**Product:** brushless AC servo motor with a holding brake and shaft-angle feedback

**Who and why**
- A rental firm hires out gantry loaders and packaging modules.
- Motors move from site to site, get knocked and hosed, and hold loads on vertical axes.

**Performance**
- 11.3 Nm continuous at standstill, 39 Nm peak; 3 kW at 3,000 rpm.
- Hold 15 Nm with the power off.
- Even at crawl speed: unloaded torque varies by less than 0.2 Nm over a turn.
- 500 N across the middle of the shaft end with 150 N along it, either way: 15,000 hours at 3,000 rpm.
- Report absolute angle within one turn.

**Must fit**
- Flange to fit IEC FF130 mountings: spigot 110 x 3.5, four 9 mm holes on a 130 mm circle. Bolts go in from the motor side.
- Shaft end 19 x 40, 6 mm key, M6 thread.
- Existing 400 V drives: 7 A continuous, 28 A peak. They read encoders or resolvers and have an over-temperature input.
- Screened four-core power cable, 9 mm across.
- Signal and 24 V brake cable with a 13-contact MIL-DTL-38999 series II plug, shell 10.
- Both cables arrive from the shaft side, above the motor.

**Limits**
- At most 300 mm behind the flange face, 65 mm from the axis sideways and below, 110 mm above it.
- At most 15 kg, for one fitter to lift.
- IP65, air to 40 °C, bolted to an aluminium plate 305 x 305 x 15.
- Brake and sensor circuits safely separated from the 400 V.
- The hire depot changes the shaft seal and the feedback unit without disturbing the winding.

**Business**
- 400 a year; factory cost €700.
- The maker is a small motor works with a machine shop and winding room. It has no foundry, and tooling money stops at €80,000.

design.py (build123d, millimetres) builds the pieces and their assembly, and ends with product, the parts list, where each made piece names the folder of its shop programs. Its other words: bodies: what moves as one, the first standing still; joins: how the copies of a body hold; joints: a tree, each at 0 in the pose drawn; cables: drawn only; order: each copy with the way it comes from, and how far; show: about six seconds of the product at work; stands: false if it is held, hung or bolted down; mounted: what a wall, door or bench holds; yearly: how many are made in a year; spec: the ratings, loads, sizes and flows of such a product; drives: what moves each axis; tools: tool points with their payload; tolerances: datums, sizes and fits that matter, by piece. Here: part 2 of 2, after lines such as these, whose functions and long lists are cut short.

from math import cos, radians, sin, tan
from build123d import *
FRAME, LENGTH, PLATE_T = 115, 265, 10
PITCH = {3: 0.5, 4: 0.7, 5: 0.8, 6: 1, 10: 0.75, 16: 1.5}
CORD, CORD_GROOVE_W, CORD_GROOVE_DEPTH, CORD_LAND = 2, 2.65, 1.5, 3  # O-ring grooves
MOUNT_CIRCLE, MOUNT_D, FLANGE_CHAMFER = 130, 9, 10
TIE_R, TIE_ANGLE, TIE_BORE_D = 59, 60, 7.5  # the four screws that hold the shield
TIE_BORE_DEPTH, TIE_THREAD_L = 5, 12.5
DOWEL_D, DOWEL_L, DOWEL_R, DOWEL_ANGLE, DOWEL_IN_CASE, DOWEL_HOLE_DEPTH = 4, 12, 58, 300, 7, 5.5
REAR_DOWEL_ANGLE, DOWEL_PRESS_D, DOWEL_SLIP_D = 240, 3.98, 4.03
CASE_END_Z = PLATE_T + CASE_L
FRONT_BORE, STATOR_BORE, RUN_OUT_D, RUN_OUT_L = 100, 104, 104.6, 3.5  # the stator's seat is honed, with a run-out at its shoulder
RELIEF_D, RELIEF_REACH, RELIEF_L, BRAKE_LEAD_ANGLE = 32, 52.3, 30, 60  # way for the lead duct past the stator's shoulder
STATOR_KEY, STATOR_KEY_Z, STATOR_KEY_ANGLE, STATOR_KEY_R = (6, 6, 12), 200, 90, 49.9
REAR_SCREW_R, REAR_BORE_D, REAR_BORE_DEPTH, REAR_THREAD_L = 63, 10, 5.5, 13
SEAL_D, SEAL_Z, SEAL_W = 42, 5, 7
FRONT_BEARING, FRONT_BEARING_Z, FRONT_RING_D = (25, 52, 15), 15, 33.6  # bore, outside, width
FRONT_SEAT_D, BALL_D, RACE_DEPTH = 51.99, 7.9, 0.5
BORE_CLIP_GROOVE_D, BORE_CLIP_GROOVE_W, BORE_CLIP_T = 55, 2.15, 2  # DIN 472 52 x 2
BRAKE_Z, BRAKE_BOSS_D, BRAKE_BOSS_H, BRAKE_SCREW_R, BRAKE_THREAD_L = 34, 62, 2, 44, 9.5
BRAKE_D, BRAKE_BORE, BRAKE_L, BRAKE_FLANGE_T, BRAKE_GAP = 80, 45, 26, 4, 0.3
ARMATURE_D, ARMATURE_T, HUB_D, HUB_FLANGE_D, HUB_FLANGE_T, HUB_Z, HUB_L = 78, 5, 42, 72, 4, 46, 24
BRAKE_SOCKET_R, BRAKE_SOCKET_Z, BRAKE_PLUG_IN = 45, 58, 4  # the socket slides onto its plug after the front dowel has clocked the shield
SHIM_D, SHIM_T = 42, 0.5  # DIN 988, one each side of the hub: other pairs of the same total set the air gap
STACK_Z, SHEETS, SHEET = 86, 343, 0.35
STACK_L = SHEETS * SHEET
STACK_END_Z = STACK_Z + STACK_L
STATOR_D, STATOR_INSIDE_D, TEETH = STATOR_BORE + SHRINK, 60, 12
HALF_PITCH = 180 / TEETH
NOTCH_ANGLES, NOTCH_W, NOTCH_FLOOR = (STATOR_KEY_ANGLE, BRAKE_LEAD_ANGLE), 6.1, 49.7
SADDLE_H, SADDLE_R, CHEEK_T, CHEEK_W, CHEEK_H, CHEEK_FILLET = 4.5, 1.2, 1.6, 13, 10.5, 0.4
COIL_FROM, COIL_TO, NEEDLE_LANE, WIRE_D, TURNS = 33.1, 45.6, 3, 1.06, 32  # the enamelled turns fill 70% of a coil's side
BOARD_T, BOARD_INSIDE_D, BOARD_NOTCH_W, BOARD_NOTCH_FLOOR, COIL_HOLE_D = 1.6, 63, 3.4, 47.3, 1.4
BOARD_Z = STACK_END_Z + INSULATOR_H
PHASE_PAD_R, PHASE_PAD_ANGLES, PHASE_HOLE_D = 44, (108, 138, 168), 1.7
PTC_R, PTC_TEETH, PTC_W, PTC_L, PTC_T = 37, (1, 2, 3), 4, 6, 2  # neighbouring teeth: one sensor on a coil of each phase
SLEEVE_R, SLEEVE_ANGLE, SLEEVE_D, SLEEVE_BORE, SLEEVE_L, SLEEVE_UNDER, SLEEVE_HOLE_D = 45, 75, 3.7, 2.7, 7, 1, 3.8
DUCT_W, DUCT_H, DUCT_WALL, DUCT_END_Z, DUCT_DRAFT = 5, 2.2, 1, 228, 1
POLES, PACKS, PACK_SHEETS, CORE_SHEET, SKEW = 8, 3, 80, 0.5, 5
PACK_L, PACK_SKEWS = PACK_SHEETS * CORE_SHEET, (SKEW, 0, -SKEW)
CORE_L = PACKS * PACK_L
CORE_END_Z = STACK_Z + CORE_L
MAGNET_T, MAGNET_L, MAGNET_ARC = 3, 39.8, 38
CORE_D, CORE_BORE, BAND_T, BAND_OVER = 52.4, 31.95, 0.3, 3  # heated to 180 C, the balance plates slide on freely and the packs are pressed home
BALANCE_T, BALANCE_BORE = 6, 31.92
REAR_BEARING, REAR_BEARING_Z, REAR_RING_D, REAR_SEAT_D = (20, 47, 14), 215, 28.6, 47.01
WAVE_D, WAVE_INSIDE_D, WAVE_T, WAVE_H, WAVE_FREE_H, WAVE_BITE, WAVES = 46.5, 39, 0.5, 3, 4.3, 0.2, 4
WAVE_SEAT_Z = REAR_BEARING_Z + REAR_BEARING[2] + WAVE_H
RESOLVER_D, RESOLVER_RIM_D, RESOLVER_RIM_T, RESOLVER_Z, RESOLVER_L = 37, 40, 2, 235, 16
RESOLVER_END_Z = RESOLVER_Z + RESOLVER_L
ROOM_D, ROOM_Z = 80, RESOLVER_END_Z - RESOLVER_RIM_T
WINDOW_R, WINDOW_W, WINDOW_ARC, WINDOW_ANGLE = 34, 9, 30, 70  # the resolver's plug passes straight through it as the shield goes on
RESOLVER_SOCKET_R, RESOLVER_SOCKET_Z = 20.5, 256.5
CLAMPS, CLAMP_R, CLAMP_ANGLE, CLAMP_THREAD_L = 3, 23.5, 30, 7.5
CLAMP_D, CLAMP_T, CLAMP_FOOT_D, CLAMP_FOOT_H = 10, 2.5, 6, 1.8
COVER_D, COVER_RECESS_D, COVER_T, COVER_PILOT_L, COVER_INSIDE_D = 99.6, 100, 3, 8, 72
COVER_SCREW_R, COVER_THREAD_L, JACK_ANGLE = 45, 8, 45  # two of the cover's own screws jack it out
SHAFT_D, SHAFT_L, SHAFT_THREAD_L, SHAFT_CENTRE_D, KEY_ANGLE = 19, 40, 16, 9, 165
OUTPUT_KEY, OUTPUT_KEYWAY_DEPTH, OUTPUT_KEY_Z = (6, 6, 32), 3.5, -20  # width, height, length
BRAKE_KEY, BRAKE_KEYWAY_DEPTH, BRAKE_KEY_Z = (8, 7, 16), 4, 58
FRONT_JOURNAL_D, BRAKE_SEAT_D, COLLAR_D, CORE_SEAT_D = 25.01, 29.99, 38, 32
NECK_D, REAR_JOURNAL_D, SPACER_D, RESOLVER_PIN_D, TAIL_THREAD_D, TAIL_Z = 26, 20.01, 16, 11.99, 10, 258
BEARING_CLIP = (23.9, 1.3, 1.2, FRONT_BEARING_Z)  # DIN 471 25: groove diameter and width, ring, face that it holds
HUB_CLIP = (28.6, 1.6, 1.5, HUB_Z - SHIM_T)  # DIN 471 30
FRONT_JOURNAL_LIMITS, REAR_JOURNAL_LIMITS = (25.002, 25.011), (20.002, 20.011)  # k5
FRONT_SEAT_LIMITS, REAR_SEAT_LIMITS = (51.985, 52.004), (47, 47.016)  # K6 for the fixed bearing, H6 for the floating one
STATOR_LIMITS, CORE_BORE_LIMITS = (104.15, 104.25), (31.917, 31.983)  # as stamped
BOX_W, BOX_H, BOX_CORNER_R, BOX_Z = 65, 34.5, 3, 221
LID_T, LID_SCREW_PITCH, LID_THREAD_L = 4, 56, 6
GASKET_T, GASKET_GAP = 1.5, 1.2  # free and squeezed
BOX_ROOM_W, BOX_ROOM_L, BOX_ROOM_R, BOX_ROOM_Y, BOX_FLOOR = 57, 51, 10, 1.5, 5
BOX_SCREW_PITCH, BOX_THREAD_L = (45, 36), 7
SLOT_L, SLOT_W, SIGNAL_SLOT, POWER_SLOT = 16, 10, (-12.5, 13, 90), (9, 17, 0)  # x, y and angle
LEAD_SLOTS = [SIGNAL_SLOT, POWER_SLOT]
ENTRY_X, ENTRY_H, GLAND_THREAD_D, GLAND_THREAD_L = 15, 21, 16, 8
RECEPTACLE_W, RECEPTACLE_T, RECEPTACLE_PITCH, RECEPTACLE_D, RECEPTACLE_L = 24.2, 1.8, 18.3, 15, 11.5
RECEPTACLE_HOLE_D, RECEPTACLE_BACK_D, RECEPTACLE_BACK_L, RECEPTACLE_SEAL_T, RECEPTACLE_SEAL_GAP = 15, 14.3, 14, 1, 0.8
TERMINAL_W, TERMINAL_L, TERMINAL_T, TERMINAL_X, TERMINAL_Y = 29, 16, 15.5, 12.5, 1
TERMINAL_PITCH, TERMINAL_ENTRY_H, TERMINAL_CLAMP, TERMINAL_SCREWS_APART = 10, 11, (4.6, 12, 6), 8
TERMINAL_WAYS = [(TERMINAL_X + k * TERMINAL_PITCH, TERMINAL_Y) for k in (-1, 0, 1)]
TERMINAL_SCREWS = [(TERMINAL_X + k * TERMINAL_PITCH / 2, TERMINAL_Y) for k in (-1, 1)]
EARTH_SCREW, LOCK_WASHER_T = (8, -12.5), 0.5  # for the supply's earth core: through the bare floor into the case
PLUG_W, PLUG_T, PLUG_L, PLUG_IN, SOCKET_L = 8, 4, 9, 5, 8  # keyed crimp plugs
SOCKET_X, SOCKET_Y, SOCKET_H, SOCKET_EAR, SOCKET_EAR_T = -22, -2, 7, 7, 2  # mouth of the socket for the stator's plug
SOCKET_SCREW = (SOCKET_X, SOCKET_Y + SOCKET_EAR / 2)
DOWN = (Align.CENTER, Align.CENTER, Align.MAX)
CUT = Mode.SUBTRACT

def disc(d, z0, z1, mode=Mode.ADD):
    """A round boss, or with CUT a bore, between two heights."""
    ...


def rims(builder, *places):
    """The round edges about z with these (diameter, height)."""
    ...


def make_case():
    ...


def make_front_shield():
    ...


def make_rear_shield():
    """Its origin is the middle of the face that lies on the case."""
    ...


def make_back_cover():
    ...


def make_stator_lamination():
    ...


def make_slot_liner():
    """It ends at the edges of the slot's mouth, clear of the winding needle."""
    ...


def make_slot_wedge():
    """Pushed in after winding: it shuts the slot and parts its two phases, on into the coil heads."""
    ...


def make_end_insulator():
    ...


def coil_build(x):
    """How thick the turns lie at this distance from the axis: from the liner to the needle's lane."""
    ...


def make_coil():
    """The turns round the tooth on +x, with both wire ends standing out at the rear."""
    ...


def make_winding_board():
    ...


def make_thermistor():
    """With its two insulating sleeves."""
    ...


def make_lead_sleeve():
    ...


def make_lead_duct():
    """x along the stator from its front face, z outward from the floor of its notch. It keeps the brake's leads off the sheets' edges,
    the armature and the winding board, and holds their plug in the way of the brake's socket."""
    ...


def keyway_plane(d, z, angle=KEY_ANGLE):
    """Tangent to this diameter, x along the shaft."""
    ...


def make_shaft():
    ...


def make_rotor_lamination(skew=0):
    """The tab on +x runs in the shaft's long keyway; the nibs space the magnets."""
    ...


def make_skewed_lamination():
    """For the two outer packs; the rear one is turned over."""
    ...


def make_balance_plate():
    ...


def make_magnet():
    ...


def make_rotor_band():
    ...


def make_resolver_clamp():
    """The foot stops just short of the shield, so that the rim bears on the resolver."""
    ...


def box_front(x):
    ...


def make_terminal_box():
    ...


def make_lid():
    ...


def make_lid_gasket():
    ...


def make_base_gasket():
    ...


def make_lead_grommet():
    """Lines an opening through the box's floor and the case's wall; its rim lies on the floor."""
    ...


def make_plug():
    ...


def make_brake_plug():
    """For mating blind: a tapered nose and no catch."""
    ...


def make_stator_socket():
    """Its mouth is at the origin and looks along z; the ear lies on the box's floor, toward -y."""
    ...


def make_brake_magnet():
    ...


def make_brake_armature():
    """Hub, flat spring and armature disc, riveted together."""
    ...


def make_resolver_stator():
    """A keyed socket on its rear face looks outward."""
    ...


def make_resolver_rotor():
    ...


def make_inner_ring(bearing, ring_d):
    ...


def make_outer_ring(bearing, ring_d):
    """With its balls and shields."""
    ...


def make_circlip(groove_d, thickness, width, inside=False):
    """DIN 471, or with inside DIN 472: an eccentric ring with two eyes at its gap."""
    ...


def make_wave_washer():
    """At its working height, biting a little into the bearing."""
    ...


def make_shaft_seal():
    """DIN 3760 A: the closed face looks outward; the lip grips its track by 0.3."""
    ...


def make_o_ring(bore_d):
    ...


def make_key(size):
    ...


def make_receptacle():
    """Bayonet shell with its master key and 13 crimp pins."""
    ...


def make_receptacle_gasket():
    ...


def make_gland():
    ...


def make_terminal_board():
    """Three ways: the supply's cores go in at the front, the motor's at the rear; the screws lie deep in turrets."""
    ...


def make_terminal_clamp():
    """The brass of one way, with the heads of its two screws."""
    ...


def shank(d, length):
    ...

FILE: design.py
def make_cap_screw(d, length):
    head_d, key = {3: (5.5, 2.5), 4: (7, 3), 5: (8.5, 4)}[d]
    with BuildPart() as screw:
        disc(head_d, 0, d)
        chamfer(rims(screw, (head_d, d)), d / 12)
        shank(d, length)
        with BuildSketch(Plane.XY.offset(d)):
            RegularPolygon(key / 2, 6, major_radius=False)
        extrude(amount=-0.55 * d, mode=CUT)
    return screw.part


def make_countersunk_screw(d, length):
    head_d, key = 2.24 * d, 2
    with BuildPart() as screw:
        Cone(d / 2, head_d / 2, (head_d - d) / 2, align=DOWN)
        shank(d, length)
        with BuildSketch():
            RegularPolygon(key / 2, 6, major_radius=False)
        extrude(amount=-0.44 * d, mode=CUT)
    return screw.part


def make_pan_screw(d, length):
    head_d, head_h = {3: (5.6, 2.4), 4: (8, 3.1)}[d]
    with BuildPart() as screw:
        disc(head_d, 0, head_h)
        fillet(rims(screw, (head_d, head_h)), 0.52 * head_h)
        shank(d, length)
        with BuildSketch(Plane.XY.offset(head_h)):
            Rectangle(d, d / 5)
            Rectangle(d / 5, d)
        extrude(amount=-0.6 * head_h, mode=CUT)
    return screw.part


def make_nut(d, flats, height):
    with BuildPart() as nut:
        disc(flats * 1.16, 0, height)
        chamfer(nut.edges().filter_by(GeomType.CIRCLE), flats * 0.065)
        with BuildSketch():
            RegularPolygon(flats / 2, 6, major_radius=False)
            Circle(d / 2, mode=CUT)
        extrude(amount=height, mode=Mode.INTERSECT)
    return nut.part


def make_washer(bore, outside, thickness):
    with BuildPart() as washer:
        disc(outside, 0, thickness)
        disc(bore, 0, thickness, CUT)
    return washer.part


def make_lock_washer():
    with BuildPart() as washer:
        with BuildSketch():
            Circle(4)
            Circle(2.15, mode=CUT)
            with PolarLocations(4, 10):
                Rectangle(1.8, 0.5, mode=CUT)
        extrude(amount=LOCK_WASHER_T)
    return washer.part


def make_dowel():
    with BuildPart() as dowel:
        disc(DOWEL_D, 0, DOWEL_L)
        chamfer(dowel.edges().filter_by(GeomType.CIRCLE), DOWEL_D / 10)
    return dowel.part


# ---------------------------------------------------------------- places

MOTOR = Plane((0, 0, FRAME / 2), x_dir=(-1, 0, 0), z_dir=(0, 1, 0)).location
BOX = Pos(0, BOX_Z, FRAME + GASKET_GAP)
FLIP = Rot(180, 0, 0)
SQUEEZE = (GASKET_T - GASKET_GAP) / 2
RECEPTACLE = BOX * box_front(-ENTRY_X).location * Pos(0, 0, RECEPTACLE_SEAL_GAP)
TERMINAL_CLAMPS = [BOX * Pos(x, y, BOX_FLOOR + TERMINAL_ENTRY_H) for x, y in TERMINAL_WAYS]
EARTH_SEAT = BOX * Pos(*EARTH_SCREW, BOX_FLOOR)
STATOR_PLUG = BOX * Plane((SOCKET_X, SOCKET_Y, BOX_FLOOR + SOCKET_H), x_dir=(-1, 0, 0), z_dir=(0, 1, 0)).location


def at(z, angle=0, r=0):
    """A place in the motor: station, angle and radius."""
    return MOTOR * Rot(0, 0, angle) * Pos(r, 0, z)


def round_about(z, r, count, first=0):
    return [at(z, first + k * 360 / count, r) for k in range(count)]


def corners(x_pitch, y_pitch, z):
    return [Pos(0, 0, z) * place for place in GridLocations(x_pitch, y_pitch, 2, 2)]


THERMISTORS = [at(STACK_END_Z + SADDLE_H + coil_build(PTC_R), k * 360 / TEETH, PTC_R) * Rot(0, -HALF_PITCH, 0) for k in PTC_TEETH]
SIGNAL_PLUG = at(RESOLVER_SOCKET_Z, WINDOW_ANGLE) * Plane.YZ.offset(RESOLVER_SOCKET_R).location
BRAKE_PLUG = at(BRAKE_SOCKET_Z, BRAKE_LEAD_ANGLE, BRAKE_SOCKET_R) * Rot(0, 0, -90)

if __name__ == "__main__":
    stator_lamination, rotor_lamination, skewed_lamination = make_stator_lamination(), make_rotor_lamination(), make_skewed_lamination()
    insulator, liner, wedge, coil, thermistor = make_end_insulator(), make_slot_liner(), make_slot_wedge(), make_coil(), make_thermistor()
    magnet, balance_plate, clamp, grommet = make_magnet(), make_balance_plate(), make_resolver_clamp(), make_lead_grommet()
    terminal_clamp, plug, dowel, shim = make_terminal_clamp(), make_plug(), make_dowel(), make_washer(round(BRAKE_SEAT_D), SHIM_D, SHIM_T)
    m3x10, m3x20, m4x12, m4x16, m5x16 = (make_cap_screw(*size) for size in ((3, 10), (3, 20), (4, 12), (4, 16), (5, 16)))
    sunk_m3x10, pan_m3x8 = make_countersunk_screw(3, 10), make_pan_screw(3, 8)
    stack_middle, cord_middle, pack = STACK_Z + STACK_L / 2, CORD_LAND + CORD_GROOVE_W / 2, [k * CORE_SHEET for k in range(PACK_SHEETS)]
    assembly = Compound(children=[
        at(PLATE_T) * make_case(),  # Case-1
        at(0) * make_front_shield(),  # Front shield-1
        at(CASE_END_Z) * make_rear_shield(),  # Rear shield-1
        at(LENGTH - COVER_T) * make_back_cover(),  # Back cover-1
        *[at(z, angle, DOWEL_R) * dowel for z, angle in ((PLATE_T + DOWEL_IN_CASE - DOWEL_L, DOWEL_ANGLE), (CASE_END_Z - DOWEL_IN_CASE, REAR_DOWEL_ANGLE))],  # Dowel
        *[place * FLIP * m4x16 for place in round_about(TIE_BORE_DEPTH, TIE_R, 4, TIE_ANGLE)],  # Front screw
        *[place * m5x16 for place in round_about(LENGTH - REAR_BORE_DEPTH, REAR_SCREW_R, 4, 45)],  # Rear screw
        *[place * sunk_m3x10 for place in round_about(LENGTH, COVER_SCREW_R, 4)],  # Cover screw
        at(PLATE_T + cord_middle) * make_o_ring(FRONT_BORE),  # Front O-ring-1
        at(CASE_END_Z - cord_middle) * make_o_ring(STATOR_BORE),  # Rear O-ring-1
        at(LENGTH - COVER_T - cord_middle) * make_o_ring(ROOM_D),  # Cover O-ring-1
        at(SEAL_Z) * make_shaft_seal(),  # Shaft seal-1
        *[at(STACK_Z + k * SHEET) * stator_lamination for k in range(SHEETS)],  # Stator lamination
        MOTOR * keyway_plane(2 * STATOR_KEY_R, STATOR_KEY_Z, STATOR_KEY_ANGLE).location * make_key(STATOR_KEY),  # Stator key-1
        *[place * insulator for place in (at(STACK_Z) * FLIP, at(STACK_END_Z))],  # End insulator
        *[place * liner for place in round_about(stack_middle, 0, TEETH, HALF_PITCH)],  # Slot liner
        *[place * coil for place in round_about(stack_middle, 0, TEETH)],  # Coil
        *[place * wedge for place in round_about(stack_middle, 0, TEETH, HALF_PITCH)],  # Slot wedge
        *[place * thermistor for place in THERMISTORS],  # Thermistor
        at(BOARD_Z) * make_winding_board(),  # Winding board-1
        at(BOARD_Z - SLEEVE_UNDER, SLEEVE_ANGLE, SLEEVE_R) * make_lead_sleeve(),  # Lead sleeve-1
        MOTOR * keyway_plane(2 * NOTCH_FLOOR, STACK_Z, BRAKE_LEAD_ANGLE).location * make_lead_duct(),  # Lead duct-1
        at(0) * make_shaft(),  # Shaft-1
        MOTOR * keyway_plane(SHAFT_D - 2 * OUTPUT_KEYWAY_DEPTH, OUTPUT_KEY_Z).location * make_key(OUTPUT_KEY),  # Output key-1
        *[at(STACK_Z + z, KEY_ANGLE) * skewed_lamination for z in pack],  # Skewed lamination
        *[at(STACK_Z + PACK_L + z, KEY_ANGLE) * rotor_lamination for z in pack],  # Rotor lamination
        *[at(CORE_END_Z - z, KEY_ANGLE) * FLIP * skewed_lamination for z in reversed(pack)],  # Skewed lamination
        *[at(z) * balance_plate for z in (STACK_Z - BALANCE_T, CORE_END_Z)],  # Balance plate
        *[place * magnet for row, skew in enumerate(PACK_SKEWS) for place in round_about(STACK_Z + (row + 0.5) * PACK_L, 0, POLES, KEY_ANGLE + 180 / POLES + skew)],  # Magnet
        at(STACK_Z) * make_rotor_band(),  # Rotor band-1
        at(FRONT_BEARING_Z) * make_inner_ring(FRONT_BEARING, FRONT_RING_D),  # Front inner ring-1
        at(FRONT_BEARING_Z) * make_outer_ring(FRONT_BEARING, FRONT_RING_D),  # Front outer ring-1
        at(FRONT_BEARING_Z + FRONT_BEARING[2]) * make_circlip(BORE_CLIP_GROOVE_D, BORE_CLIP_T, 4.7, inside=True),  # Bore circlip-1
        at(FRONT_BEARING_Z - BEARING_CLIP[2]) * make_circlip(BEARING_CLIP[0], BEARING_CLIP[2], 3),  # Bearing circlip-1
        at(REAR_BEARING_Z) * make_inner_ring(REAR_BEARING, REAR_RING_D),  # Rear inner ring-1
        at(REAR_BEARING_Z) * make_outer_ring(REAR_BEARING, REAR_RING_D),  # Rear outer ring-1
        at(WAVE_SEAT_Z - WAVE_H - WAVE_BITE) * make_wave_washer(),  # Wave washer-1
        at(BRAKE_Z) * make_brake_magnet(),  # Brake magnet-1
        *[place * m4x12 for place in round_about(BRAKE_Z + BRAKE_FLANGE_T, BRAKE_SCREW_R, 4, 45)],  # Brake screw
        at(HUB_Z, KEY_ANGLE) * make_brake_armature(),  # Brake armature-1
        MOTOR * keyway_plane(BRAKE_SEAT_D - 2 * BRAKE_KEYWAY_DEPTH, BRAKE_KEY_Z).location * make_key(BRAKE_KEY),  # Brake key-1
        *[at(z) * shim for z in (HUB_Z + HUB_L, HUB_Z - SHIM_T)],  # Brake shim
        at(HUB_CLIP[3] - HUB_CLIP[2]) * make_circlip(HUB_CLIP[0], HUB_CLIP[2], 3.5),  # Hub circlip-1
        BRAKE_PLUG * make_brake_plug(),  # Brake plug-1
        at(RESOLVER_Z) * make_resolver_rotor(),  # Resolver rotor-1
        at(RESOLVER_END_Z) * make_nut(TAIL_THREAD_D, 16, 5),  # Resolver nut-1
        at(RESOLVER_Z, WINDOW_ANGLE) * make_resolver_stator(),  # Resolver stator-1
        *[place * clamp for place in round_about(RESOLVER_END_Z, CLAMP_R, CLAMPS, CLAMP_ANGLE)],  # Resolver clamp
        *[place * m3x10 for place in round_about(RESOLVER_END_Z + CLAMP_T, CLAMP_R, CLAMPS, CLAMP_ANGLE)],  # Clamp screw
        BOX * Pos(0, 0, -GASKET_GAP - SQUEEZE) * make_base_gasket(),  # Base gasket-1
        BOX * make_terminal_box(),  # Terminal box-1
        *[BOX * place * m4x12 for place in corners(*BOX_SCREW_PITCH, BOX_FLOOR)],  # Box screw
        *[BOX * Pos(x, y, BOX_FLOOR) * Rot(0, 0, angle) * grommet for x, y, angle in LEAD_SLOTS],  # Lead grommet
        BOX * Pos(TERMINAL_X, TERMINAL_Y, BOX_FLOOR) * make_terminal_board(),  # Terminal board-1
        *[place * terminal_clamp for place in TERMINAL_CLAMPS],  # Terminal clamp
        *[BOX * Pos(x, y, BOX_FLOOR + TERMINAL_T) * m3x20 for x, y in TERMINAL_SCREWS],  # Board screw
        EARTH_SEAT * make_lock_washer(),  # Earth washer-1
        EARTH_SEAT * Pos(0, 0, LOCK_WASHER_T) * make_pan_screw(4, 12),  # Earth screw-1
        STATOR_PLUG * make_stator_socket(),  # Stator socket-1
        BOX * Pos(*SOCKET_SCREW, BOX_FLOOR + SOCKET_EAR_T) * make_pan_screw(3, 6),  # Socket screw-1
        STATOR_PLUG * plug,  # Stator plug-1
        RECEPTACLE * Pos(0, 0, -(RECEPTACLE_SEAL_GAP + RECEPTACLE_SEAL_T) / 2) * make_receptacle_gasket(),  # Receptacle gasket-1
        RECEPTACLE * make_receptacle(),  # Receptacle-1
        *[RECEPTACLE * place * pan_m3x8 for place in corners(RECEPTACLE_PITCH, RECEPTACLE_PITCH, RECEPTACLE_T)],  # Receptacle screw
        SIGNAL_PLUG * plug,  # Signal plug-1
        BOX * box_front(ENTRY_X).location * make_gland(),  # Gland-1
        BOX * Pos(0, 0, BOX_H - SQUEEZE) * make_lid_gasket(),  # Lid gasket-1
        BOX * Pos(0, 0, BOX_H + GASKET_GAP) * make_lid(),  # Lid-1
        *[BOX * place * sunk_m3x10 for place in corners(LID_SCREW_PITCH, LID_SCREW_PITCH, BOX_H + GASKET_GAP + LID_T)],  # Lid screw
    ])


def copies(name, count, first=1):
    return [f"{name}-{k}" for k in range(first, first + count)]


def made(name, material, finish, **more):
    return {name: {"folder": name.lower().replace(" ", "_"), "material": material, "finish": finish, **more}}


def bought(name, what, finish, material=None, grams=None, **more):
    return {name: {"bought": what, "finish": finish, **({"material": material, "grams": grams} if material else {}), **more}}


def thread(male, d, z0, z1):
    return {"male": male, "d": d, "pitch": PITCH[d], "from": [0, 0, z0], "to": [0, 0, z1]}


def fit(d, z, size):
    """The band of the round face of this diameter at this height: an ISO class, or its least and greatest diameter."""
    return {"at": [0, -d / 2, z], "size": size if isinstance(size, str) else [round(limit - d, 3) for limit in size]}


def put(names, way=None, travel=None, **more):
    return {"put": [names] if isinstance(names, str) else names, **({"from": way, "travel": travel} if way else {}), **more}


def stacked(sheets):
    return [put(sheets[0]), *[put(sheet, REAR, 5) for sheet in sheets[1:]]]


def outward(place):
    """The direction of a place's x axis."""
    return list(place.x_axis.direction)


FRONT, REAR, ABOVE = [0, -1, 0], [0, 1, 0], [0, 0, 1]
KEY_SIDE = outward(at(0, KEY_ANGLE))
STATOR_SHEETS = copies("Stator lamination", SHEETS)
ROTOR_PACKS = [copies("Skewed lamination", PACK_SHEETS), copies("Rotor lamination", PACK_SHEETS), copies("Skewed lamination", PACK_SHEETS, PACK_SHEETS + 1)]
ROTOR_SHEETS = [sheet for pack in ROTOR_PACKS for sheet in pack]
COILS, LINERS, WEDGES, MAGNETS = copies("Coil", TEETH), copies("Slot liner", TEETH), copies("Slot wedge", TEETH), copies("Magnet", POLES * PACKS)
LOCKED = [(["Resolver nut-1"], "Shaft-1"), (copies("Brake screw", 4), "Front shield-1"), (copies("Clamp screw", CLAMPS), "Rear shield-1"),
          (copies("Front screw", 4) + copies("Rear screw", 4) + copies("Box screw", 4), "Case-1")]
BEARING = "deep-groove ball bearing {}-2Z/C3, {} x {} x {}, polyurea-ester grease for -40 to 160 C"
BRAKE = "permanent-magnet holding brake 18 Nm, 24 V DC 24 W"
RESOLVER = "frameless resolver size 15, 2 poles, 7 V 10 kHz"
TERMINALS = "screw terminal block, 3 ways, pitch 10, for 4 mm2, 500 V 32 A, 150 C"
PAINT = "#26262b paint"


def inside(x, up, z):
    """A point in the motor: to the right of the axis, above it, and its station."""
    return Vector(x, z, FRAME / 2 + up)


def in_box(x, y, z):
    return (BOX * Pos(x, y, z)).position


def on(place, x=0, y=0, z=0):
    return (place * Pos(x, y, z)).position


def lead(d, colour, *way):
    """A lead in the housing along straight runs, bent at each corner to a little over three diameters."""
    runs = [(b - a).normalized() for a, b in zip(way, way[1:])]
    through = [(way[0], runs[0])]
    for corner, before, after in zip(way[1:], runs, runs[1:]):
        back = 3.05 * d * tan(radians(before.get_angle(after) / 2))
        through += [(corner - before * back, before), (corner + after * back, after)]
    through.append((way[-1], runs[-1]))
    return {"d": d, "finish": f"{colour} plastic", "through": [["housing", list(point), list(heading)] for point, heading in through]}


# Rails, all from the drive in its cabinet, which also holds the fuses, the stop circuit and the brake coil's varistor:
#   400 V three-phase, 7 A (28 A peak): a screened cable 4 x 1.5, 9 across, its screen on the gland; terminal block U V W, three leads of 1.5 mm2,
#     winding board, twelve coils in star.
#   Earth: that cable's fourth core, on its own screw through the box's bare floor into the case. Shields and lid bear on bare faces.
#   24 V DC, 1 A: two pins of the receptacle, stator socket and plug, two leads of 0.25 mm2 in the duct, brake plug, brake coil.
#   PTC input, under 2.5 V: two pins, stator socket and plug, two leads of 0.14 mm2, three thermistors in series.
#   7 V 10 kHz, 50 mA, with sine and cosine back: six pins and one for the screen, six-core cable, signal plug, resolver stator.
# Brake and PTC leads have double PTFE insulation; with the thermistors they are tested at 4 kV against the winding.
# The receptacle comes with its leads, socket and plug crimped on, which pass through its hole. All leads are laid while the case is open at the rear.
POWER_D, BRAKE_LEAD_D, RESOLVER_CABLE_D, PTC_LEAD_D = 2.2, 1.2, 3, 1.1
PLUG_BACK, PAIR, SOCKET_UP, TERMINAL_UP = PLUG_L - PLUG_IN, 0.65, BOX_FLOOR + SOCKET_H, BOX_FLOOR + TERMINAL_ENTRY_H
PIN_Y, DUCT_R, OVER_HEADS = RECEPTACLE_BACK_L - RECEPTACLE_SEAL_GAP - BOX_W / 2, NOTCH_FLOOR + DUCT_WALL + BRAKE_LEAD_D / 2, BOARD_Z - 3.6
PADS = [at(BOARD_Z + BOARD_T, angle, PHASE_PAD_R) for angle in PHASE_PAD_ANGLES]
BRAKE_WAYS, PTC_WAYS = [SOCKET_X - 3, SOCKET_X - 1], [SOCKET_X + 1, SOCKET_X + 3]


def phase_lead(k, colour, x, y, *way):
    """From its pad, up through the power opening at x and y, into the terminal block."""
    terminal = TERMINAL_WAYS[k][0]
    return lead(POWER_D, colour, on(PADS[k]), *way, inside(x, 41, BOX_Z + y), in_box(x, y, BOX_FLOOR), in_box(terminal, y, TERMINAL_UP), on(TERMINAL_CLAMPS[k], y=3))


def to_stator_plug(point, x, up=0):
    """From a point under the signal opening to this way of the plug."""
    y = point.Y - BOX_Z
    return point, in_box(point.X, y, SOCKET_UP + up), in_box(x, y, SOCKET_UP + up), in_box(x, SOCKET_Y + PLUG_BACK, SOCKET_UP + up)


def brake_lead(colour, side, x):
    duct, turn = at(0, BRAKE_LEAD_ANGLE), DUCT_END_Z + 4.5 + side
    back = BRAKE_SOCKET_Z + PLUG_L - BRAKE_PLUG_IN
    way = [on(duct, r, -side, z) for r, z in ((BRAKE_SOCKET_R, back), (BRAKE_SOCKET_R, back + 3.2), (DUCT_R, back + 4.4), (DUCT_R, turn))]
    return lead(BRAKE_LEAD_D, colour, *way, *to_stator_plug(inside(SIGNAL_SLOT[0] - 1.5, 44, turn), x))


def sensor_end(k, out, along):
    """Where a lead leaves a thermistor, or with along beyond 1 a point in line with it."""
    return on(THERMISTORS[k], out, along * PTC_L / 2, PTC_T / 2)


def sensor_lead(side, x, *way):
    sleeve = at(0, SLEEVE_ANGLE, SLEEVE_R)
    return lead(PTC_LEAD_D, "blue", *way, on(sleeve, 0, side, BOARD_Z - 4.6), *to_stator_plug(on(sleeve, 0, side, DUCT_END_Z + 1.5), x, side))


RESOLVER_WAY = on(at(BOX_Z + SIGNAL_SLOT[1] + 4, WINDOW_ANGLE, WINDOW_R))

CABLES = [
    phase_lead(0, "black", POWER_SLOT[0] - 3.5, POWER_SLOT[1], on(PADS[0], z=3.5)),
    phase_lead(1, "brown", POWER_SLOT[0], POWER_SLOT[1] - 1.5, on(PADS[1], z=14)),
    phase_lead(2, "grey", POWER_SLOT[0] + 3.5, POWER_SLOT[1] + 1.5, on(PADS[2], z=18), inside(34, 30, BOX_Z + POWER_SLOT[1] + 1.5)),
    brake_lead("red", PAIR, BRAKE_WAYS[0]), brake_lead("blue", -PAIR, BRAKE_WAYS[1]),
    sensor_lead(PAIR, PTC_WAYS[1], sensor_end(2, 1, -1), sensor_end(2, 1, -2)),
    *[lead(PTC_LEAD_D, "blue", sensor_end(k + 1, -1, -1), sensor_end(k + 1, -1, -2), sensor_end(k, -1, 2), sensor_end(k, -1, 1)) for k in (1, 0)],
    sensor_lead(-PAIR, PTC_WAYS[0], sensor_end(0, 1, 1), sensor_end(0, 1, 2), *[on(at(OVER_HEADS, PTC_TEETH[1] * 360 / TEETH, PTC_R + 3.4), y=y) for y in (-6, 6)]),
    *[lead(d, colour, in_box(x, SOCKET_Y - SOCKET_L, SOCKET_UP), in_box(x, SOCKET_Y - SOCKET_L - 3, SOCKET_UP), in_box(x + 6, PIN_Y + 3, ENTRY_H - 4), in_box(x + 6, PIN_Y, ENTRY_H - 4))
      for d, colour, x in zip((BRAKE_LEAD_D, BRAKE_LEAD_D, PTC_LEAD_D, PTC_LEAD_D), ("red", "blue", "blue", "blue"), BRAKE_WAYS + PTC_WAYS)],
    lead(RESOLVER_CABLE_D, "white", in_box(-ENTRY_X, PIN_Y, ENTRY_H + 2), in_box(-ENTRY_X, PIN_Y + 5, ENTRY_H + 2), in_box(RESOLVER_WAY.X, RESOLVER_WAY.Y - BOX_Z, ENTRY_H + 2),
         RESOLVER_WAY, on(at(RESOLVER_SOCKET_Z, WINDOW_ANGLE, WINDOW_R)), on(SIGNAL_PLUG, z=PLUG_BACK)),
]

product = {
    "name": "Brushless AC servo motor, 115 frame, 11.3 Nm, with brake and resolver",
    "yearly": 400,
    "pieces": {
        **made("Case", "aluminium 6063-T6", PAINT),
        **made("Front shield", "aluminium 6061-T6", "aluminium"),
        **made("Rear shield", "aluminium 6061-T6", PAINT),
        **made("Back cover", "aluminium 6061-T6", PAINT),
        **made("Stator lamination", "electrical steel M270-35A", "steel"),
        **made("End insulator", "PPS-GF40", "#e6dfc8 plastic"),
        **made("Slot liner", "aramid paper", "white plastic"),
        **made("Slot wedge", "PPS-GF40", "#e6dfc8 plastic"),
        **made("Lead duct", "PPS-GF40", "#e6dfc8 plastic"),
        **made("Winding board", "FR4", "green plastic"),
        **made("Shaft", "alloy steel 42CrMo4", "steel"),  # chromium-molybdenum steel
        **made("Rotor lamination", "electrical steel M400-50A", "steel"),
        **made("Skewed lamination", "electrical steel M400-50A", "steel"),
        **made("Balance plate", "brass C360", "brass"),
        **made("Resolver clamp", "stainless steel 303", "stainless steel"),
        **made("Terminal box", "aluminium 6061-T6", PAINT),
        **made("Lid", "aluminium 5052-H32", PAINT),
        **made("Lid gasket", "silicone", "black rubber"),
        **made("Base gasket", "silicone", "black rubber"),
        **made("Lead grommet", "rubber EPDM", "black rubber"),
        # Wire and banding tape are bought on the reel and wound here; each winding is drawn as one solid
        **bought("Coil", f"enamelled copper wire {WIRE_D}, class H, {TURNS} turns wound on the tooth", "copper", "copper", 80),
        **bought("Rotor band", "resin-glass banding tape 0.3, class H", "#b8a55a plastic", "glass fibre", 13),
        **bought("Thermistor", "one bead of a triple PTC winding sensor 140 C, DIN 44082, double sleeved for 4 kV", "blue plastic", "epoxy", 0.1),
        **bought("Lead sleeve", "silicone-glass sleeving 2.7 x 0.5, class H, 4 kV", "white plastic", "glass fibre", 0.1),
        **bought("Magnet", f"arc magnet NdFeB N42UH 3 x 18 x {MAGNET_L}, nickel plated", "nickel", "NdFeB", 16.5),
        **bought("Front inner ring", BEARING.format(6205, *FRONT_BEARING), "steel"),
        **bought("Front outer ring", BEARING.format(6205, *FRONT_BEARING), "steel"),
        **bought("Rear inner ring", BEARING.format(6204, *REAR_BEARING), "steel"),
        **bought("Rear outer ring", BEARING.format(6204, *REAR_BEARING), "steel"),
        **bought("Bore circlip", "circlip DIN 472 52 x 2", "blackened steel", "spring steel", 8, flexible=True),
        **bought("Bearing circlip", "circlip DIN 471 25 x 1.2", "blackened steel", "spring steel", 2, flexible=True),
        **bought("Hub circlip", "circlip DIN 471 30 x 1.5", "blackened steel", "spring steel", 3, flexible=True),
        **bought("Wave washer", f"bearing preload wave washer 46.5 x 39 x 0.5, free height {WAVE_FREE_H}, 200 N at {WAVE_H}", "blackened steel", "spring steel", 2, flexible=True),
        **bought("Shaft seal", "radial shaft seal DIN 3760 A 25 x 42 x 7 FKM", "black rubber", "rubber FKM", 11),
        **bought("Front O-ring", "ORING 97x2", "black rubber", "rubber FKM", 1),
        **bought("Rear O-ring", "ORING 101x2", "black rubber", "rubber FKM", 1),
        **bought("Cover O-ring", "ORING 77x2", "black rubber", "rubber FKM", 1),
        **bought("Brake magnet", BRAKE, "zinc steel", "steel", 680),
        **bought("Brake armature", BRAKE, "blackened steel", "steel", 360),
        **bought("Resolver stator", RESOLVER, "stainless steel", "steel", 65),
        **bought("Resolver rotor", RESOLVER, "steel", "steel", 22),
        **bought("Output key", "parallel key DIN 6885 A 6 x 6 x 32", "steel", "steel C45", 9),
        **bought("Brake key", "parallel key DIN 6885 A 8 x 7 x 16", "steel", "steel C45", 6),
        **bought("Stator key", "parallel key DIN 6885 A 6 x 6 x 12", "steel", "steel C45", 3),
        **bought("Brake shim", "shim ring DIN 988 30 x 42 x 0.5", "steel", "spring steel", 2.7),
        **bought("Terminal board", TERMINALS, "#6b3a22 plastic", "bakelite", 10),
        **bought("Terminal clamp", TERMINALS, "brass", "brass", 2.5),
        **bought("Brake plug", "keyed blind-mate crimp plug, 2 ways, 3 A, 150 C", "white plastic", "PPS-GF40", 0.4),
        **bought("Stator plug", "keyed crimp plug, 4 ways, 3 A, 150 C", "white plastic", "PPS-GF40", 0.4),
        **bought("Stator socket", "keyed crimp socket with mounting ear, 4 ways, 3 A, 150 C", "white plastic", "PPS-GF40", 1.2),
        **bought("Signal plug", "keyed crimp plug, 8 ways, 1 A, 150 C", "white plastic", "PPS-GF40", 0.4),
        **bought("Receptacle", "box-mount connector MIL-DTL-38999 II, shell 10, 13 pins, 3 A", "#5f6238 paint", "aluminium", 12),
        **bought("Receptacle gasket", "flange gasket for connector shell 10", "black rubber", "silicone", 0.5),
        **bought("Gland", "EMC cable gland M16 x 1.5, black nickel, IP68, for screened cable 6 to 10, with FKM seals and blanking disc", "#1c1e24 paint", "brass", 25,
                 threads=[thread(True, GLAND_THREAD_D, 0, -GLAND_THREAD_L)]),
        **bought("Dowel", "ISO2338 4x12", "steel"),
        **bought("Front screw", "ISO4762 M4x16", "zinc steel"),
        **bought("Rear screw", "ISO4762 M5x16", "zinc steel"),
        **bought("Cover screw", "ISO10642 M3x10", "stainless steel"),
        **bought("Brake screw", "ISO4762 M4x12", "zinc steel"),
        **bought("Clamp screw", "ISO4762 M3x10", "zinc steel"),
        **bought("Resolver nut", "ISO4035 M10x0.75", "zinc steel"),
        **bought("Box screw", "ISO4762 M4x12", "zinc steel"),
        **bought("Board screw", "ISO4762 M3x20", "zinc steel"),
        **bought("Socket screw", "ISO7045 M3x6", "zinc steel"),
        **bought("Earth washer", "serrated lock washer DIN 6798 A 4.3", "zinc steel", "spring steel", 0.15),
        **bought("Earth screw", "ISO7045 M4x12", "zinc steel"),
        **bought("Receptacle screw", "ISO7045 M3x8", "stainless steel"),
        **bought("Lid screw", "ISO10642 M3x10", "stainless steel"),
    },
    "tolerances": {
        "Shaft": {"features": [
            fit(FRONT_JOURNAL_D, FRONT_BEARING_Z + FRONT_BEARING[2] / 2, FRONT_JOURNAL_LIMITS),
            fit(REAR_JOURNAL_D, REAR_BEARING_Z + REAR_BEARING[2] / 2, REAR_JOURNAL_LIMITS),
            fit(CORE_SEAT_D, STACK_Z + CORE_L / 2, "h5"),
        ]},
        "Front shield": {"features": [fit(FRONT_SEAT_D, FRONT_BEARING_Z + FRONT_BEARING[2] / 2, FRONT_SEAT_LIMITS)]},
        "Rear shield": {"features": [fit(REAR_SEAT_D, REAR_BEARING_Z + REAR_BEARING[2] / 2 - CASE_END_Z, REAR_SEAT_LIMITS)]},
        "Stator lamination": {"features": [fit(STATOR_D, SHEET / 2, STATOR_LIMITS)]},
        "Balance plate": {"features": [fit(BALANCE_BORE, BALANCE_T / 2, "H7")]},
        **{name: {"features": [fit(CORE_BORE, CORE_SHEET / 2, CORE_BORE_LIMITS)]} for name in ("Rotor lamination", "Skewed lamination")},
    },
    "bodies": {
        "housing": ["Case-1"],
        "rotor": ["Shaft-1", "Output key-1", *ROTOR_SHEETS, *copies("Balance plate", 2), *MAGNETS, "Rotor band-1", "Front inner ring-1", "Rear inner ring-1",
                  "Bearing circlip-1", "Brake armature-1", "Brake key-1", *copies("Brake shim", 2), "Hub circlip-1", "Resolver rotor-1", "Resolver nut-1"],
    },
    "joins": [
        *[[a, b, "glue"] for sheets in (STATOR_SHEETS, *ROTOR_PACKS) for a, b in zip(sheets, sheets[1:])],  # bonding varnish
        *[[sheet, "Case-1", "press"] for sheet in STATOR_SHEETS[round(RUN_OUT_L / SHEET):]],  # shrunk in
        ["End insulator-1", STATOR_SHEETS[0], "glue"], ["End insulator-2", STATOR_SHEETS[-1], "glue"],  # the wound stator is dipped in resin, which bonds all that touches in it
        *[[liner, piece, "glue"] for pieces in (COILS, WEDGES) for liner, piece in zip(LINERS, pieces)],
        *[[coil, insulator, "tie"] for coil in COILS for insulator in copies("End insulator", 2)],
        *[[coil, "Winding board-1", "solder"] for coil in COILS],
        *[[thermistor, COILS[k], "glue"] for thermistor, k in zip(copies("Thermistor", 3), PTC_TEETH)],
        ["Lead sleeve-1", "Winding board-1", "glue"], ["Brake plug-1", "Lead duct-1", "glue"],
        *[["Lead duct-1", insulator, "glue"] for insulator in copies("End insulator", 2)],
        *[[piece, "Shaft-1", "press"] for piece in (*ROTOR_SHEETS, *copies("Balance plate", 2), "Front inner ring-1", "Rear inner ring-1", "Output key-1", "Brake key-1")],
        *[[magnet, ROTOR_PACKS[k // POLES][PACK_SHEETS // 2], "glue"] for k, magnet in enumerate(MAGNETS)],  # to every sheet under it
        *[["Rotor band-1", piece, "glue"] for piece in (*MAGNETS, *copies("Balance plate", 2))],
        ["Bearing circlip-1", "Shaft-1", "snap"], ["Hub circlip-1", "Shaft-1", "snap"], ["Bore circlip-1", "Front shield-1", "snap"],
        ["Shaft seal-1", "Front shield-1", "press"], ["Front outer ring-1", "Front shield-1", "press"],
        *[[grommet, "Terminal box-1", "press"] for grommet in copies("Lead grommet", 2)],
        *[[piece, "Case-1", "press"] for piece in (*copies("Dowel", 2), "Stator key-1")],
        *[[screw, piece, "glue"] for screws, piece in LOCKED for screw in screws],  # thread locker
        ["Stator plug-1", "Stator socket-1", "snap"], ["Signal plug-1", "Resolver stator-1", "snap"],
    ],
    "joints": [{"name": "shaft", "type": "hinge", "on": "housing", "moves": "rotor", "at": [0, FRONT_BEARING_Z + FRONT_BEARING[2] / 2, FRAME / 2], "axis": FRONT}],
    # 128 turns a phase on the skewed rotor give 1.62 Nm/A warm: 11.3 Nm at 7 A, 39 Nm at 28 A; 98 V/krpm allows 3000 rpm on 400 V.
    # On a 305 x 305 x 15 plate in air of 40 C the class F winding reaches 125 C at stall (copper 150 W, brake 24) and 135 C at 3 kW
    # (copper 108 W, iron 79, brake 24, friction 20), with the case at 117 C; the thermistors trip at 140 C.
    "drives": [{"joint": "shaft", "by": ["Coil-1", "Magnet-9"], "rated": 11.3, "peak": 39, "speed": 18000, "brake": True}],
    "tools": [{"on": "Shaft-1", "at": [0, OUTPUT_KEY_Z, FRAME / 2], "payload_kg": 51}],
    "cables": CABLES,
    "order": [
        {"group": "duct", "steps": [put("Lead duct-1"), put("Brake plug-1", FRONT, 15)]},
        {"group": "stator", "steps": [
            *stacked(STATOR_SHEETS),
            put("End insulator-1", FRONT, 5), put("End insulator-2", REAR, 5),
            put(LINERS, REAR, 140),
            put(COILS, in_place="wound"),
            put(WEDGES, REAR, 150),
            put(copies("Thermistor", 3), REAR, 25),
            put("Winding board-1", REAR, 10),
            put("Lead sleeve-1", REAR, 10),
            put("@duct", outward(at(0, BRAKE_LEAD_ANGLE)), 15),
        ]},
        *[{"group": f"pack {k + 1}", "steps": stacked(sheets)} for k, sheets in enumerate(ROTOR_PACKS)],
        {"group": "front end", "steps": [
            put("Front shield-1"),
            put(["Front outer ring-1", "Front inner ring-1"], REAR, 30),
            put("Bore circlip-1", REAR, 15),
            put("Brake magnet-1", REAR, 10),
            put(copies("Brake screw", 4), REAR, 40),
            put("Front O-ring-1", REAR, 55),
        ]},
        {"group": "rotor", "steps": [
            put("Shaft-1"),
            put("Balance plate-1", REAR, 185),
            *[put(f"@pack {k + 1}", REAR, 180) for k in range(PACKS)],
            put("Balance plate-2", REAR, 60),
            *[put(magnet, outward(at(0, KEY_ANGLE + (k + 0.5) * 360 / POLES + PACK_SKEWS[k // POLES])), 15) for k, magnet in enumerate(MAGNETS)],
            put("Rotor band-1", in_place="wound"),
            put("Brake shim-1", FRONT, 120),  # the pair is chosen from the measured brake and shield
            put("Brake key-1", KEY_SIDE, 30),
            put("Brake armature-1", FRONT, 120),
            put("Brake shim-2", FRONT, 95),
            put("Hub circlip-1", FRONT, 95),
            put(["Rear inner ring-1", "Rear outer ring-1"], REAR, 50),
            put("@front end", FRONT, 110),
            put("Bearing circlip-1", FRONT, 60),
        ]},
        {"group": "rear end", "steps": [
            put("Rear shield-1"),
            put("Rear O-ring-1", FRONT, 45),
            put("Wave washer-1", FRONT, 25),
        ]},
        put("Case-1"),
        put("Dowel-1", FRONT, 15), put("Dowel-2", REAR, 15),
        put("Stator key-1", ABOVE, 20),
        put("@stator", REAR, 210),
        put("Base gasket-1", ABOVE, 10),
        put("Terminal box-1", ABOVE, 10),
        put(copies("Box screw", 4), ABOVE, 50),
        put(copies("Lead grommet", 2), ABOVE, 50),
        put("Earth washer-1", ABOVE, 40),
        put("Earth screw-1", ABOVE, 50),
        put(["Terminal board-1", *copies("Terminal clamp", 3)], ABOVE, 40),
        put(copies("Board screw", 2), ABOVE, 40),
        put("Receptacle gasket-1", FRONT, 10),
        put("Receptacle-1", FRONT, 20),
        put(copies("Receptacle screw", 4), FRONT, 25),
        put("Gland-1", FRONT, 15),
        put("Stator socket-1", ABOVE, 40),
        put("Socket screw-1", ABOVE, 40),
        put("Stator plug-1", path=[[0, 7, 0], [0, 0, 35]]),
        put("@rotor", FRONT, 260),  # the last 4 mm plug the brake in
        put(copies("Front screw", 4), FRONT, 30),
        put("@rear end", REAR, 55),
        put(copies("Rear screw", 4), REAR, 25),
        put("Shaft seal-1", FRONT, 60),
        put(["Resolver rotor-1", "Resolver stator-1"], REAR, 40),
        put("Resolver nut-1", REAR, 20),
        put(copies("Resolver clamp", CLAMPS), REAR, 20),
        put("Signal plug-1", path=[[7 * way for way in outward(at(0, WINDOW_ANGLE))], [0, 20, 0]]),
        put(copies("Clamp screw", CLAMPS), REAR, 30),  # tightened once the resolver is phased
        {"group": "cover", "steps": [put("Back cover-1"), put("Cover O-ring-1", FRONT, 10)]},
        put("@cover", REAR, 20),
        put(copies("Cover screw", 4), REAR, 20),
        put("Lid gasket-1", ABOVE, 10),
        put("Lid-1", ABOVE, 10),
        put(copies("Lid screw", 4), ABOVE, 20),
        put("Output key-1", KEY_SIDE, 15),
    ],
    "show": [
        {"move": {"shaft": 90}, "seconds": 0.8},
        {"move": {"shaft": 180}, "seconds": 0.8},
        {"move": {"shaft": 1080}, "seconds": 2.4, "steady": True},
        {"move": {"shaft": 0}, "seconds": 2},
    ],
    "stands": False,
    "mounted": ["Front shield-1"],
    "spec": {
        "size": [LENGTH + SHAFT_L, FRAME, FRAME + BOX_H + 2 * GASKET_GAP + LID_T],
        "grams": 12500,
        "volts": 400, "watts": 3000, "ip": 65,
        "mates": [["Front shield-1", f"PCD {MOUNT_CIRCLE}"], ["Shaft-1", "M6"]],
        "loads": [
            {"on": "Shaft-1", "newtons": 500, "way": [0, 0, -1], "at": [0, OUTPUT_KEY_Z, FRAME / 2]},
            {"on": "Shaft-1", "newtons": 150, "way": REAR, "at": [0, -SHAFT_L, FRAME / 2]},
            {"joint": "shaft", "newton_metres": 39},
        ],
    },
}
